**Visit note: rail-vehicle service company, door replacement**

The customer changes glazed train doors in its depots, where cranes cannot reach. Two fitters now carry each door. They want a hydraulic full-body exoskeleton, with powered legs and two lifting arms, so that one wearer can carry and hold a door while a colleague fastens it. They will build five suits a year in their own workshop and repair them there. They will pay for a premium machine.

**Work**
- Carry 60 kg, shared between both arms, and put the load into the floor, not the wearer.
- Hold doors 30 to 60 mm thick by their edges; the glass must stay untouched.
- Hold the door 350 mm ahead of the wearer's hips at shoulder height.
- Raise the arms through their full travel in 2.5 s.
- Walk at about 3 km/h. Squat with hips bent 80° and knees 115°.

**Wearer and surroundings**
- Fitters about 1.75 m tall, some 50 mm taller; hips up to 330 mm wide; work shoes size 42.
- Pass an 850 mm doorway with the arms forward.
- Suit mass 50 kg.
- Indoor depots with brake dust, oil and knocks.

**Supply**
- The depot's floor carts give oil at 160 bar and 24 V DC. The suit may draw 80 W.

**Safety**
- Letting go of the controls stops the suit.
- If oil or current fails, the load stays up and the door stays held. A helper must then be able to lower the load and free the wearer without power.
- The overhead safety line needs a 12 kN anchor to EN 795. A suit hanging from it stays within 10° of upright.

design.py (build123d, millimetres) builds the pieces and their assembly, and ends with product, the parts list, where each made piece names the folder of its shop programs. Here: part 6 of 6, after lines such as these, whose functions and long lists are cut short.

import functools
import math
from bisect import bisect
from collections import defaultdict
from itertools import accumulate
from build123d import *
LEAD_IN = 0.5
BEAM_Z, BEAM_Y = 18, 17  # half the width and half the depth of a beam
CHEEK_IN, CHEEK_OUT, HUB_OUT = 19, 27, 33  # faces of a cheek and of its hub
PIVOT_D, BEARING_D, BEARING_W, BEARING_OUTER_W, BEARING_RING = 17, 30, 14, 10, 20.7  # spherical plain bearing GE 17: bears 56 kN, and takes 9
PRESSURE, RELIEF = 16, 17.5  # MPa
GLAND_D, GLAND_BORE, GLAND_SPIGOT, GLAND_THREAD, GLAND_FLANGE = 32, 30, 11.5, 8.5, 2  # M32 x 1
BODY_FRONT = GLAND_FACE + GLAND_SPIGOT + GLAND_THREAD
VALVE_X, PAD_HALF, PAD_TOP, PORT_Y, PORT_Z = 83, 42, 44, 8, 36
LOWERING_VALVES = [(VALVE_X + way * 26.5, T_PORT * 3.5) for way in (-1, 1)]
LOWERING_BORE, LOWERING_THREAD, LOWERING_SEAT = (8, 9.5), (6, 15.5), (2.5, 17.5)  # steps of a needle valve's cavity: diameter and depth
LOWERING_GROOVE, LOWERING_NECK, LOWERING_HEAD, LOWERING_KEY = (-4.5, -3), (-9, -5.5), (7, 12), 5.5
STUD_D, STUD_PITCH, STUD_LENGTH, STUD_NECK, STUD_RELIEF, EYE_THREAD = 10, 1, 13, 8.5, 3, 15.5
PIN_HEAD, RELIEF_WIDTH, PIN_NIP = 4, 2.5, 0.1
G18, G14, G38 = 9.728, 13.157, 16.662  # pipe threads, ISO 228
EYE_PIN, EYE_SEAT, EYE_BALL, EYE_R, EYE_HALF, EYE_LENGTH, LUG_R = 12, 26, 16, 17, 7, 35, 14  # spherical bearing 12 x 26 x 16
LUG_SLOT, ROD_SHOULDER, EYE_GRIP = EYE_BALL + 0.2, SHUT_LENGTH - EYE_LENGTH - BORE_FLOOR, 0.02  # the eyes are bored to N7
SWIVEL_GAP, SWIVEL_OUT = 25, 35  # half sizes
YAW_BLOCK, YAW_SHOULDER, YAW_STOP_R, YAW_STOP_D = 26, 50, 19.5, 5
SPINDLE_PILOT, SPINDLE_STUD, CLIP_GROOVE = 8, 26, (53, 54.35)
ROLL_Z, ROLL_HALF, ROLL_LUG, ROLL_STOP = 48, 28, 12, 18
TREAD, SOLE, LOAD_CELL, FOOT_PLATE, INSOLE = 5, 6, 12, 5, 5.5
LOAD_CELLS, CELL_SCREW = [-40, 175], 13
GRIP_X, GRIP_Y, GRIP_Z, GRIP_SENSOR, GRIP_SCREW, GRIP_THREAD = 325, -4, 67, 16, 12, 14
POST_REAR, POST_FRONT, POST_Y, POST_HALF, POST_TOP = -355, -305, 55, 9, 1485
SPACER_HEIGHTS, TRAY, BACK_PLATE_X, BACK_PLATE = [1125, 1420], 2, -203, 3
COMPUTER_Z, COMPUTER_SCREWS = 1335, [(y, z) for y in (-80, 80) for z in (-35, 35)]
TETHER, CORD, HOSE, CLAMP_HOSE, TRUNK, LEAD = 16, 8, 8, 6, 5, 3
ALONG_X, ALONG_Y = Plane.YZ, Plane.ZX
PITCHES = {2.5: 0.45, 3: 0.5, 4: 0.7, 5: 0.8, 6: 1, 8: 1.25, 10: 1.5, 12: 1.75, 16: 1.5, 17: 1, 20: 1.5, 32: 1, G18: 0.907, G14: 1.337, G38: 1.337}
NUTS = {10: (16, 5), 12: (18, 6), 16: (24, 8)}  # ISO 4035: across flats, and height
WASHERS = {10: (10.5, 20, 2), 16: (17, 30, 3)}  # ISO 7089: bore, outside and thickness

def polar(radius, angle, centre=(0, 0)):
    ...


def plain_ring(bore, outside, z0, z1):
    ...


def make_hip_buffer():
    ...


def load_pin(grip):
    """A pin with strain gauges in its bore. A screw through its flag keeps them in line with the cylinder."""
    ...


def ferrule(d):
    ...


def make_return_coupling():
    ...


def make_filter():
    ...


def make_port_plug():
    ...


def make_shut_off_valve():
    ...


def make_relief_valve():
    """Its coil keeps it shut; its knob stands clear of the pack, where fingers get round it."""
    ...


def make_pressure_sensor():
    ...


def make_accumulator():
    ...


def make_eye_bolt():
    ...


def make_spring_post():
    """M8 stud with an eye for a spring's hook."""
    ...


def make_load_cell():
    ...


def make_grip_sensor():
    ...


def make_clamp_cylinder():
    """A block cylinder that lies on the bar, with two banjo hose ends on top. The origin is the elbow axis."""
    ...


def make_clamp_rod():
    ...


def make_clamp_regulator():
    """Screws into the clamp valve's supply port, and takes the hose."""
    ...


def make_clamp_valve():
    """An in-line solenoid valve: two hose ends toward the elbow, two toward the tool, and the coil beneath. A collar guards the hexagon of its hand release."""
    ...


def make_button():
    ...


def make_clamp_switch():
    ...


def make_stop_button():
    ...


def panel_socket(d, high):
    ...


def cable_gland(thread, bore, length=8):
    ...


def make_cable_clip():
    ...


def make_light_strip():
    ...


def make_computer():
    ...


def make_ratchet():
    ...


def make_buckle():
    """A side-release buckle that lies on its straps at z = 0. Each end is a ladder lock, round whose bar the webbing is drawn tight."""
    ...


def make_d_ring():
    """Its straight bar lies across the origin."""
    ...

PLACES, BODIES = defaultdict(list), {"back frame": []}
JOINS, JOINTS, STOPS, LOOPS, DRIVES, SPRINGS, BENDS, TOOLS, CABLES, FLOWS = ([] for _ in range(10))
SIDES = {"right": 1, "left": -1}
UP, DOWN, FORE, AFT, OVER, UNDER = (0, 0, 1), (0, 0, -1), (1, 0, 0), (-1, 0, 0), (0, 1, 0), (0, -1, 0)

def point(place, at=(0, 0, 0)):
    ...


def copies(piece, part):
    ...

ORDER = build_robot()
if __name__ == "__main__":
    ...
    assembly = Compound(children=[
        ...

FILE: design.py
        *copies("Clamp ferrule", ferrule(CLAMP_HOSE)),  # Clamp ferrule
        *copies("Port plug", make_port_plug()),  # Port plug
        *copies("Inlet filter", make_filter()),  # Inlet filter
        *copies("Return coupling", make_return_coupling()),  # Return coupling
        *copies("Shut off valve", make_shut_off_valve()),  # Shut off valve
        *copies("Relief valve", make_relief_valve()),  # Relief valve
        *copies("Pressure sensor", make_pressure_sensor()),  # Pressure sensor
        *copies("Accumulator", make_accumulator()),  # Accumulator
        *copies("Eye bolt", make_eye_bolt()),  # Eye bolt
        *copies("Spring post", make_spring_post()),  # Spring post
        *copies("Hip buffer", make_hip_buffer()),  # Hip buffer
        *copies("Load cell", make_load_cell()),  # Load cell
        *copies("Cheek load pin", load_pin(2 * CHEEK_OUT)),  # Cheek load pin
        *copies("Lug load pin", load_pin(2 * BEAM_Z)),  # Lug load pin
        *copies("Grip sensor", make_grip_sensor()),  # Grip sensor
        *copies("Clamp cylinder", make_clamp_cylinder()),  # Clamp cylinder
        *copies("Clamp rod", make_clamp_rod()),  # Clamp rod
        *copies("Clamp valve", make_clamp_valve()),  # Clamp valve
        *copies("Clamp regulator", make_clamp_regulator()),  # Clamp regulator
        *copies("Enabling button", make_button()),  # Enabling button
        *copies("Clamp switch", make_clamp_switch()),  # Clamp switch
        *copies("Stop button", make_stop_button()),  # Stop button
        *copies("Service socket", panel_socket(22, 16)),  # Service socket
        *copies("Test socket", panel_socket(20, 20)),  # Test socket
        *copies("Socket nut", plain_ring(16, 21, 0, 3)),  # Socket nut
        *copies("Grip gland", cable_gland(16, TRUNK + LEAD + 2, 12)),  # Grip gland
        *copies("Cord gland", cable_gland(16, CORD + 0.5)),  # Cord gland
        *copies("Cable gland", cable_gland(12, TRUNK + 0.5)),  # Cable gland
        *copies("Cable clip", make_cable_clip()),  # Cable clip
        *copies("Gland nut", plain_ring(12, 17, 0, 3)),  # Gland nut
        *copies("Button nut", plain_ring(22, 29, 0, 5)),  # Button nut
        *copies("Light strip", make_light_strip()),  # Light strip
        *copies("Computer", make_computer()),  # Computer
        *copies("Ratchet buckle", make_ratchet()),  # Ratchet buckle
        *copies("Buckle", make_buckle()),  # Buckle
        *copies("D ring", make_d_ring()),  # D ring
    ])

    AL7075, AL6061, AL5052, STEEL, BRONZE = "aluminium 7075-T6", "aluminium 6061-T6", "aluminium 5052-H32", "alloy steel 42CrMo4", "phosphor bronze"
    NAVY, SLATE = "#25396e paint", "#39455a paint"
    BLACK, CHAMPAGNE, BRONZED, GUNMETAL = "#1d1e21 anodised aluminium", "#cfc6b0 anodised aluminium", "#8a7a5a anodised aluminium", "#45464a anodised aluminium"

    def thread(male, d, z0, z1, at=(0, 0), on=Plane.XY, pitch=None):
        return {"male": male, "d": d, "pitch": pitch or PITCHES[d], "from": point(on.location, (*at, z0)), "to": point(on.location, (*at, z1))}

    def pin_thread(grip, d):
        return thread(True, d, PIN_NIP - grip - RELIEF_WIDTH, PIN_NIP - grip - WASHERS[d][2] - NUTS[d][1] - 2)

    def cross_threads(radius, d, high):
        return [thread(False, d, 0, high, polar(radius, 90 * k)) for k in range(4)]

    def made(folder, material, finish, *threads):
        return {"folder": folder, "material": material, "finish": finish} | ({"threads": list(threads)} if threads else {})

    def bought(name, material, finish, grams, *threads):
        return {"bought": name, "material": material, "finish": finish, "grams": grams} | ({"threads": list(threads)} if threads else {})

    def both(**moves):
        return {f"{side} {joint.replace('_', ' ')}": value for side in SIDES for joint, value in moves.items()}

    def step(side, raised):
        return {f"{side} hip": 45 * raised, f"{side} knee": 68 * raised, f"{side} ankle": 12 * raised}

    BARREL_THREADS = [thread(False, GLAND_D, BODY_FRONT, BODY_FRONT - GLAND_THREAD, on=ALONG_X),
                      *(thread(False, LOWERING_THREAD[0], PAD_TOP - LOWERING_BORE[1], PAD_TOP - LOWERING_THREAD[1], at) for at in LOWERING_VALVES)]
    product = {
        "name": "Full-body hydraulic exoskeleton",
        "yearly": 5,
        "pieces": {
            "Back post": made("back_post", AL7075, BLACK, *[thread(False, 8, POST_FRONT, POST_FRONT - 14, (z, 0), ALONG_X) for z in SPACER_HEIGHTS]),
            "Pelvis plate": made("pelvis_plate", AL7075, BLACK),
            "Shoulder plate": made("shoulder_plate", AL7075, BLACK),
            "Shoulder web": made("shoulder_web", AL7075, BLACK),
            "Tether bridge": made("tether_bridge", AL7075, BLACK),
            "Manifold": made("manifold", AL7075, BLACK),
            "Hip knuckle": made("hip_knuckle", AL7075, BLACK),
            "Hip horn": made("hip_horn", AL7075, BLACK),
            "Hip beam": made("hip_beam", AL7075, BLACK),
            "Spring bar": made("spring_bar", "stainless steel 304", "stainless steel"),
            "Shoulder bracket": made("shoulder_bracket", AL7075, BLACK),
            "Jaw right": made("jaw_right", AL7075, BLACK),
            "Jaw left": made("jaw_left", AL7075, BLACK),
            "Thigh cuff": made("thigh_cuff", AL7075, BLACK),
            "Shank cuff": made("shank_cuff", AL7075, BLACK),
            "Long cheek right": made("long_cheek_right", AL7075, CHAMPAGNE),
            "Long cheek left": made("long_cheek_left", AL7075, CHAMPAGNE),
            "Shank cheek right": made("shank_cheek_right", AL7075, CHAMPAGNE),
            "Shank cheek left": made("shank_cheek_left", AL7075, CHAMPAGNE),
            "Forearm cheek right": made("forearm_cheek_right", AL7075, CHAMPAGNE),
            "Forearm cheek left": made("forearm_cheek_left", AL7075, CHAMPAGNE),
            "Ankle cheek": made("ankle_cheek", AL7075, CHAMPAGNE),
            "Thigh beam": made("thigh_beam", AL7075, CHAMPAGNE),
            "Shank beam": made("shank_beam", AL7075, CHAMPAGNE),
            "Arm beam": made("arm_beam", AL7075, CHAMPAGNE),
            "Ankle tongue": made("ankle_tongue", AL7075, CHAMPAGNE, thread(False, 16, SPINDLE_PILOT - YAW_SHOULDER, SPINDLE_STUD + 2.5 - YAW_SHOULDER, on=ALONG_X)),
            "Roll block": made("roll_block", AL7075, CHAMPAGNE),
            "Heel bracket": made("heel_bracket", AL7075, CHAMPAGNE),
            "Tool bar": made("tool_bar", AL7075, SLATE),
            "Leg cylinder": made("leg_cylinder", AL7075, GUNMETAL, *BARREL_THREADS),
            "Arm cylinder": made("arm_cylinder", AL7075, GUNMETAL, *BARREL_THREADS),
            "Hub cap": made("hub_cap", AL6061, CHAMPAGNE),
            "Inner cap": made("inner_cap", AL6061, CHAMPAGNE),
            "Magnet holder": made("magnet_holder", AL6061, "aluminium"),
            "Spacer": made("spacer", AL6061, CHAMPAGNE, thread(True, 8, -2.5, -13)),
            "Eye spacer": made("eye_spacer", AL6061, CHAMPAGNE),
            "Encoder cap": made("encoder_cap", AL6061, GUNMETAL),
            "Sole plate": made("sole_plate", AL7075, BRONZED),
            "Sole plate left": made("sole_plate_left", AL7075, BRONZED),
            "Foot plate": made("foot_plate", AL6061, BRONZED),
            "Tray": made("tray", AL5052, BLACK),
            "Back plate": made("back_plate", AL6061, BLACK),
            "Grip bracket": made("grip_bracket", AL5052, BLACK),
            "Sling plate": made("sling_plate", AL5052, BLACK),
            "Piston rod": made("piston_rod", STEEL, "chrome", thread(True, STUD_D, ROD_SHOULDER + STUD_RELIEF, ROD_SHOULDER + STUD_LENGTH, pitch=STUD_PITCH)),
            "Rod eye": made("rod_eye", STEEL, "blackened steel", thread(False, STUD_D, -EYE_LENGTH, EYE_THREAD - EYE_LENGTH, on=ALONG_X, pitch=STUD_PITCH)),
            "Cheek pin": made("cheek_pin", STEEL, "blackened steel", pin_thread(2 * CHEEK_OUT, 10)),
            "Lug pin": made("lug_pin", STEEL, "blackened steel", pin_thread(2 * BEAM_Z, 10)),
            "Roll pin": made("roll_pin", STEEL, "blackened steel", pin_thread(2 * (ROLL_HALF + 2 + ROLL_LUG), 10)),
            "Swivel pin": made("swivel_pin", STEEL, "blackened steel", pin_thread(2 * SWIVEL_OUT, 16)),
            "Pivot pin": made("pivot_pin", STEEL, "blackened steel"),
            "Ankle spindle": made("ankle_spindle", STEEL, "blackened steel", thread(True, 16, -SPINDLE_PILOT - 3, -SPINDLE_STUD)),
            "Spring pin": made("spring_pin", STEEL, "blackened steel"),
            "Gland": made("gland", BRONZE, "bronze", thread(True, GLAND_D, GLAND_SPIGOT, GLAND_SPIGOT + GLAND_THREAD - 2)),
            "Lowering screw": made("lowering_screw", STEEL, "blackened steel", thread(True, LOWERING_THREAD[0], LOWERING_NECK[0], LEAD_IN - LOWERING_THREAD[1])),
            "Roll bush": made("roll_bush", BRONZE, "bronze"),
            "Carriage": made("carriage", BRONZE, "bronze"),
            "Wear plate": made("wear_plate", BRONZE, "bronze"),
            "Ankle spring": made("ankle_spring", "stainless steel 304", "stainless steel"),
            "Inner spring": made("inner_spring", "spring steel", "zinc steel"),
            "Hip spring": made("hip_spring", "spring steel", "blackened steel"),
            "Grip": made("grip", "acetal (POM)", "black plastic"),
            "Lamp plate": made("lamp_plate", "acrylic", "white plastic"),
            "Tread": made("tread", "rubber NR", "black rubber"),
            "Jaw pad": made("jaw_pad", "rubber NBR", "#d9b310 rubber"),
            "Back pad": made("back_pad", "foam", "black foam"),
            "Shoulder pad": made("shoulder_pad", "foam", "black foam"),
            "Belt pad": made("belt_pad", "foam", "black foam"),
            "Lumbar pad": made("lumbar_pad", "foam", "black foam"),
            "Hip pad": made("hip_pad", "foam", "black foam"),
            "Thigh pad": made("thigh_pad", "foam", "black foam"),
            "Shank pad": made("shank_pad", "foam", "black foam"),
            "Thigh strap": made("thigh_strap", "fabric", "black fabric"),
            "Shank strap": made("shank_strap", "fabric", "black fabric"),
            "Ring tab": made("ring_tab", "fabric", "black fabric"),
            "Instep strap": made("instep_strap", "fabric", "black fabric"),
            "Shoulder strap": made("shoulder_strap", "fabric", "black fabric"),
            "Chest strap": made("chest_strap", "fabric", "black fabric"),
            "Waist belt": made("waist_belt", "fabric", "black fabric"),
            "Pack lower": made("pack_lower", "PA12", NAVY),
            "Pack middle": made("pack_middle", "PA12", NAVY),
            "Pack top": made("pack_top", "PA12", NAVY),
            "Wing right": made("wing_right", "PA12", NAVY),
            "Wing left": made("wing_left", "PA12", NAVY),
            "Hip cover right": made("hip_cover_right", "PA12", NAVY),
            "Hip cover left": made("hip_cover_left", "PA12", NAVY),
            "Thigh cover right": made("thigh_cover_right", "PA12", NAVY),
            "Thigh cover left": made("thigh_cover_left", "PA12", NAVY),
            "Knee cover right": made("knee_cover_right", "PA12", NAVY),
            "Knee cover left": made("knee_cover_left", "PA12", NAVY),
            "Shin cover right": made("shin_cover_right", "PA12", NAVY),
            "Shin cover left": made("shin_cover_left", "PA12", NAVY),
            "Calf cover right": made("calf_cover_right", "PA12", NAVY),
            "Calf cover left": made("calf_cover_left", "PA12", NAVY),
            "Knee ring": made("knee_ring", "PA12", NAVY),
            "Ankle ring": made("ankle_ring", "PA12", NAVY),
            "Heel cover": made("heel_cover", "PA12", NAVY),
            "Pod right": made("pod_right", "PA12", NAVY),
            "Pod left": made("pod_left", "PA12", NAVY),
            "Saddle": made("saddle", "PA12", NAVY),
            "Valve cover right": made("valve_cover_right", "PA12", NAVY),
            "Valve cover left": made("valve_cover_left", "PA12", NAVY),
            "Forearm cover": made("forearm_cover", "PA12", NAVY),
            "Binding": made("binding", "PA12", "#a9abb0 paint"),
            "Node box": made("node_box", "PA12", "black paint"),
            "Encoder hood right": made("encoder_hood_right", "PA12", "black paint"),
            "Encoder hood left": made("encoder_hood_left", "PA12", "black paint"),
            "Forearm box": made("forearm_box", "PA12", SLATE),
            "Encoder board": made("encoder_board", "FR4", "#1c9a78 plastic"),
            "Node board": made("node_board", "FR4", "#1c9a78 plastic"),
            "Power board": made("power_board", "FR4", "#1c9a78 plastic"),
            "Screw M2.5x6": {"bought": "ISO4762 M2.5x6"},
            "Screw M3x6": {"bought": "ISO4762 M3x6"},
            "Screw M3x12": {"bought": "ISO4762 M3x12"},
            "Screw M3x25": {"bought": "ISO4762 M3x25"},
            "Screw M4x8": {"bought": "ISO7380 M4x8"},
            "Screw M4x10": {"bought": "ISO4762 M4x10"},
            "Screw M4x12": {"bought": "ISO4762 M4x12"},
            "Screw M4x20": {"bought": "ISO4762 M4x20"},
            "Screw M4x35": {"bought": "ISO4762 M4x35"},
            "Screw M5x12": {"bought": "ISO7380 M5x12"},
            "Screw M5x45": {"bought": "ISO4762 M5x45"},
            "Screw M6x12": {"bought": "ISO7380 M6x12"},
            "Screw M6x16": {"bought": "ISO7380 M6x16"},
            "Screw M6x20": {"bought": "ISO4762 M6x20"},
            "Screw M6x50": {"bought": "ISO4762 M6x50"},
            "Screw M6x70": {"bought": "ISO4762 M6x70"},
            "Screw M8x25": {"bought": "ISO4762 M8x25"},
            "Screw M8x45": {"bought": "ISO4762 M8x45"},
            "Screw 2.2x6.5": {"bought": "TAPPING 2.2x6.5"},
            "Screw 2.9x9.5": {"bought": "TAPPING 2.9x9.5"},
            "Screw 4.2x16": {"bought": "TAPPING 4.2x16"},
            "Nut M10": bought("self-locking thin nut M10, all metal", "steel", "zinc steel", 6, thread(False, 10, 0, 5)),
            "Nut M12": {"bought": "ISO4035 M12"},
            "Nut M16": bought("self-locking thin nut M16 x 1.5, all metal", "steel", "zinc steel", 19, thread(False, 16, 0, 8)),
            "Washer M10": {"bought": "ISO7089 M10"},
            "Washer M16": {"bought": "ISO7089 M16"},
            "E clip": {"bought": "DIN6799 12"},
            "Clinch nut M4": {"bought": "CLINCH M4"},
            "Clinch nut M6": {"bought": "CLINCH M6"},
            "Link screw": bought("shoulder screw 10 x 12, M8, ISO 7379, class 12.9", "steel", "blackened steel", 22, thread(True, 8, -12, -25)),
            "Jaw screw": bought("shoulder screw 8 x 16, M6, ISO 7379, class 12.9", "steel", "blackened steel", 14, thread(True, 6, -16, -27)),
            "Hose clip": bought("cushioned P-clip 18 x 12, DIN 3016", "steel", "black rubber", 10),
            "Trunk clip": bought("cushioned P-clip 6 x 12, DIN 3016", "steel", "black rubber", 6),
            "Frame dowel": bought("hardened dowel pin 10 m6 x 20, ISO 8734", "steel", "steel", 12),
            "Stop dowel": bought("hardened dowel pin 8 m6 x 70, ISO 8734", "steel", "steel", 27),
            "Spring dowel": bought("hardened pull-out dowel pin 8 m6 x 18, ISO 8735", "steel", "steel", 6),
            "Ankle dowel": bought("hardened dowel pin 5 m6 x 18, ISO 8734", "steel", "steel", 3),
            "Standoff": {"bought": "STANDOFF M3x8"},
            "Magnet": bought("neodymium encoder magnet 6 x 3, N38, magnetised across its diameter", "steel", "nickel", 0.6),
            "Gland O-ring": {"bought": "ORING 27x1.5"},
            "Lowering O-ring": {"bought": "ORING 6x1"},
            "Strap washer": bought("mudguard washer 6.4 x 25 x 1.5", "stainless steel 304", "stainless steel", 5),
            "Locknut": bought("locknut KM3, M17 x 1, DIN 981", "steel", "blackened steel", 12, thread(False, PIVOT_D, 0, 5)),
            "Bearing outer ring": bought("spherical plain bearing GE 17, 17 x 30 x 14, ISO 12240-1 series E, PTFE lined, sealed", "steel", "steel", 26),
            "Bearing inner ring": bought("spherical plain bearing GE 17, 17 x 30 x 14, ISO 12240-1 series E, PTFE lined, sealed", "steel", "steel", 12),
            "Eye ring": bought("spherical plain bearing 12 x 26 x 16, ISO 12240-1 series K, PTFE lined", "steel", "steel", 16),
            "Eye ball": bought("spherical plain bearing 12 x 26 x 16, ISO 12240-1 series K, PTFE lined", "steel", "steel", 22),
            "Swivel bush": bought("wrapped flanged bush 20 x 23 x 16.5, ISO 3547, PTFE lined", "steel", "steel", 16),
            "Spindle bush": bought("wrapped bush 20 x 23 x 15, ISO 3547, PTFE lined", "steel", "steel", 12),
            "Piston seal": bought("compact piston seal for a 28 x 20.5 x 3.2 groove, polyurethane", "TPU", "blue rubber", 1),
            "Back-up ring": bought("split back-up ring 27.6 x 30 x 1, PTFE", "PTFE", "white plastic", 0.3) | {"flexible": True},
            "Guide ring": bought("split piston guide ring for a 28 x 24.9 x 4 groove, ISO 10766, filled PTFE", "PTFE", "brown plastic", 1.5) | {"flexible": True},
            "Rod seal": bought("polyurethane rod seal for a 14 x 19 x 4 groove", "TPU", "blue rubber", 0.5),
            "Wiper": bought("rod wiper 14 x 19 x 3, NBR", "rubber NBR", "black rubber", 0.5),
            "Gallery plug": bought("expander plug 7 mm, 350 bar", "stainless steel 303", "stainless steel", 1.4),
            "Cross plug": bought("expander plug 4 mm, 350 bar", "stainless steel 303", "stainless steel", 0.4),
            "Rod plug": bought("expander plug 9 mm, 350 bar", "stainless steel 303", "stainless steel", 3),
            "Servo valve": bought("miniature servo valve, ISO 10372 size 01, 7 L/min at 70 bar drop, 210 bar, spring-centred fail-safe spool with all ports shut without current, hand override, coil 5 V 50 mA", "aluminium", "#2b2d30 paint", 120),
            "Lock valve": bought("insert valve 7 mm: leak-free pilot-operated check", "stainless steel 303", "stainless steel", 4),
            "Hose end": bought("swivelling plug-in hose end G1/8 for DN4 hose, with its port half and seal", "steel", "zinc steel", 16, thread(True, G18, 0, -6.5)),
            "Hose coupling": bought("straight joiner for DN8 hose, no valve, with swaged ends", "aluminium", "black anodised aluminium", 70),
            "Hose ferrule": bought("swaged ferrule that holds the burst sleeve of a DN4 hose", "aluminium", "aluminium", 3),
            "Tether ferrule": bought("swaged ferrule that holds the burst sleeve of a DN8 hose", "aluminium", "aluminium", 11),
            "Clamp ferrule": bought("swaged ferrule that holds the burst sleeve of a DN2 hose", "aluminium", "aluminium", 2),
            "Port plug": bought("sealing plug G1/8, DIN 908", "steel", "zinc steel", 6, thread(True, G18, 0, -6.5)),
            "Inlet filter": bought("in-line pressure filter 10 micron, G1/4, with quick coupling, 210 bar", "aluminium", "aluminium", 130, thread(True, G14, 0, -10)),
            "Return coupling": bought("quick coupling G3/8, flat face, with a vent that opens at 20 bar", "steel", "zinc steel", 150, thread(True, G38, 0, -9)),
            "Shut off valve": bought("cartridge solenoid valve 2/2, normally closed, 24 V 18 W, M20 x 1.5", "steel", "black paint", 260, thread(True, 20, 0, -11)),
            "Relief valve": bought("cartridge relief and dump valve 175 bar, open without current, 24 V 10 W, with hand release knob, M16 x 1.5", "steel", "zinc steel", 220, thread(True, 16, 0, -8)),
            "Pressure sensor": bought("pressure sensor 250 bar, G1/8, three wires, output 0 to 10 V, supply 24 V 0.3 W", "stainless steel 304", "stainless steel", 35, thread(True, G18, 0, -6.5)),
            "Accumulator": bought("diaphragm accumulator 0.075 L, 250 bar, G1/4", "steel", "black paint", 700, thread(True, G14, 0, -10)),
            "Eye bolt": bought("lifting eye bolt M12, DIN 580", "steel", "zinc steel", 180, thread(True, 12, 0, -20.5)),
            "Spring post": bought("spring anchor M8 with eye", "steel", "blackened steel", 16, thread(True, 8, 0, -10)),
            "Hip buffer": bought("polyurethane bumper 30 x 30 with M8 stud, 92 Shore A, 700 N/mm", "TPU", "black rubber", 36, thread(True, 8, 0, -12)),
            "Load cell": bought("pancake load cell 2 kN, 42 x 12, bridge 350 ohm, 3.3 V", "aluminium", "aluminium", 45, *cross_threads(CELL_SCREW, 6, LOAD_CELL)),
            "Cheek load pin": bought("load pin 12 x 54 with flag, 15 kN, strain gauge bridge 1000 ohm, 3.3 V", "steel", "stainless steel", 66, pin_thread(2 * CHEEK_OUT, 10)),
            "Lug load pin": bought("load pin 12 x 36 with flag, 15 kN, strain gauge bridge 1000 ohm, 3.3 V", "steel", "stainless steel", 52, pin_thread(2 * BEAM_Z, 10)),
            "Grip sensor": bought("two-axis force sensor 200 N, 38 x 16, two bridges 350 ohm, 3.3 V", "aluminium", "aluminium", 48, *cross_threads(GRIP_SCREW, 5, GRIP_SENSOR)),
            "Clamp cylinder": bought("hydraulic block cylinder 12 x 40, double acting, 160 bar", "aluminium", "aluminium", 190),
            "Clamp rod": bought("hydraulic block cylinder 12 x 40, double acting, 160 bar", "steel", "chrome", 42, thread(True, 6, 0, 11)),
            "Clamp valve": bought("in-line solenoid valve 4/3 with load-holding checks and a sunk hand release that opens both sides to the return, 24 V 8 W", "aluminium", "aluminium", 200, thread(False, 8, -44, -35, (6.5, 11), ALONG_X, 1)),
            "Clamp regulator": bought("in-line pressure-reducing valve 140 bar with flow regulator 0.14 L/min, M8 x 1", "steel", "zinc steel", 42, thread(True, 8, 0, -7, pitch=1)),
            "Enabling button": bought("enabling push button 12 mm, two contacts, 24 V", "plastic", "black plastic", 6, thread(True, 12, 15, 3, pitch=1)),
            "Clamp switch": bought("thumb switch 12 mm, two ways, sprung to off, 3.3 V", "plastic", "black plastic", 6, thread(True, 12, 15, 3, pitch=1)),
            "Stop button": bought("emergency stop button 22 mm, two break contacts, 24 V 3 A", "plastic", "red plastic", 45, thread(True, 22, 0, -14, pitch=1)),
            "Service socket": bought("panel socket M16 with cap, four poles", "plastic", "light grey plastic", 12, thread(True, 16, 0, -14)),
            "Test socket": bought("panel socket M16 with bus terminator cap, four poles", "plastic", "black plastic", 14, thread(True, 16, 0, -14)),
            "Socket nut": bought("ring nut M16 x 1.5", "brass", "nickel", 4, thread(False, 16, 0, 3)),
            "Grip gland": bought("cable gland M16 x 1.5 with an insert for two cables", "plastic", "black plastic", 6, thread(True, 16, 0, -12)),
            "Cord gland": bought("cable gland M16 x 1.5 with strain relief", "plastic", "black plastic", 5, thread(True, 16, 0, -8)),
            "Cable gland": bought("cable gland M12 x 1.5 with strain relief", "plastic", "black plastic", 3, thread(True, 12, 0, -8, pitch=1.5)),
            "Cable clip": bought("stand-off cable clamp for 5 mm, M4", "plastic", "black plastic", 3, thread(False, 4, 0, 10)),
            "Gland nut": bought("ring nut M12 x 1.5", "brass", "nickel", 3, thread(False, 12, 0, 3, pitch=1.5)),

            "Button nut": bought("ring nut M22 x 1", "plastic", "black plastic", 2, thread(False, 22, 0, 5, pitch=1)),
            "Light strip": bought("LED light strip, yellow, 24 V 1 W", "plastic", "#f2e215 plastic", 8),
            "Computer": bought("fanless single-board computer with two CAN ports, two SPI ports, a 12-bit analogue input and 3.3 V I/O, 24 V 15 W", "aluminium", "black paint", 520, *[thread(False, 4, 0, 8, at) for at in COMPUTER_SCREWS]),
            "Ratchet buckle": bought("ratchet buckle for bindings", "plastic", "black plastic", 22),
            "Buckle": bought("side-release buckle with a ladder-lock clip at each end, for 50 mm webbing", "plastic", "black plastic", 28),
            "D ring": bought("D ring 30 mm", "aluminium", "aluminium", 5),
        },
        "bodies": BODIES,
        "joins": JOINS,
        "joints": JOINTS,
        "stops": STOPS,
        "loops": LOOPS,
        "springs": SPRINGS,
        "bends": BENDS,
        "drives": DRIVES,
        "tools": TOOLS,
        # Oil: 160 bar from the tether, by filter, shut-off valve and accumulator to the manifold; a pair of hoses to each leg (hip, then knee),
        #   to each arm (shoulder, then elbow) and, by its regulator, to each clamp; back by the return gallery. The relief valve opens at 175 bar.
        # +24V: tether cord, 5 A fuse on the power board; 1.2 A for the computer, the six node boards, the relays and the pressure sensor.
        # +24V_ON: from +24V through two relays in series; 2.1 A for the shut-off valve (0.75), the relief valve's coil (0.42), the clamp valves
        #   (0.33 each), the servo valves' converters and the lamps. Each relay's coil has a wired chain of its own: a contact of the rear stop
        #   button and of either enabling button, so that letting go of the grips stops it. The computer may drop each relay by a transistor of its
        #   own, but cannot hold it. Before every start it closes each alone, and goes no further if +24V_ON then comes up: the other is welded.
        #   When +24V_ON drops, every spool springs shut at once; the supply is shut off, the accumulator empties into the return, and the lock
        #   valves seal the oil into the cylinders. A helper then lets a load down or frees the wearer by the lowering screws and the clamp valves' hand releases, with no power at all.
        # +5V and +3V3: made on each node board from +24V, 0.2 A. +5V_ON: made there from +24V_ON, 0.1 A.
        # Trunks of six cores and a screen (both rails, each fused at 0.75 A, two grounds, CAN): power board to thigh node to shank node, and to forearm node.
        # Each node reads four strain gauge bridges (3.3 V, 24-bit converter), and closes a force loop on each cylinder from its load pin:
        #   the joint gives way to the wearer's push, and its torque is limited. It reads each valve coil's current from a shunt.
        #   A broken lead, a reset or a tripped fuse leaves the spool shut and the joint held; the computer drops the relays when a coil's
        #   current is wrong or a node is silent for 20 ms.
        # Thigh node: hip encoder (SPI, 3.3 V); load pins and servo valves of hip and knee (a TB6612 bridge each, 50 mA of its 1.2 A).
        # Shank node: knee and ankle encoders; heel and toe load cells; the bus ends at the test socket's cap.
        # Forearm node: encoders, load pins and servo valves of shoulder and elbow; grip sensor; clamp switch; clamp valve (two 2 A MOSFETs),
        #   which it will not open while the load pins feel a load.
        # Power board: a lead to the shut-off valve and on to the relief valve; leads to the pressure sensor, the stop button, the two lamps,
        #   the service socket and the computer; four cores to the enabling button of each grip.
        # Computer: the encoders of the two shoulder swivels (SPI, 3.3 V); the pressure on its analogue input, by a divider on the power board
        #   (0.83 V at 160 bar, 1.3 at 250, and 3.1 if the sensor's lead touches 24 V).
        "cables": CABLES,
        "order": ORDER,
        "balances": True,  # it is the wearer who keeps it upright
        "show": [
            {"move": both(shoulder=-12, elbow=-12, shoulder_abduction=15, clamp=-20), "seconds": 1},
            {"move": both(shoulder_abduction=0), "seconds": 0.6},
            {"move": both(clamp=0), "seconds": 0.5},
            {"move": both(shoulder=35, elbow=15), "seconds": 1.2},
            {"move": step("right", 1), "seconds": 0.8},
            {"move": step("right", 0), "seconds": 0.7},
            {"move": step("left", 1), "seconds": 0.8},
            {"move": step("left", 0), "seconds": 0.7},
            {"move": both(shoulder=0, elbow=0), "seconds": 1},
        ],
        "spec": {"grams": 50000, "volts": 24, "watts": 80, "flows": FLOWS,
                 "loads": [*({"on": tool["on"], "newtons": 10 * tool["payload_kg"], "way": DOWN, "at": tool["at"]} for tool in TOOLS),
                           *({"in": name, "bar": 10 * RELIEF} for name in ("Manifold-1", "Leg cylinder-1", "Arm cylinder-1"))]},
    }
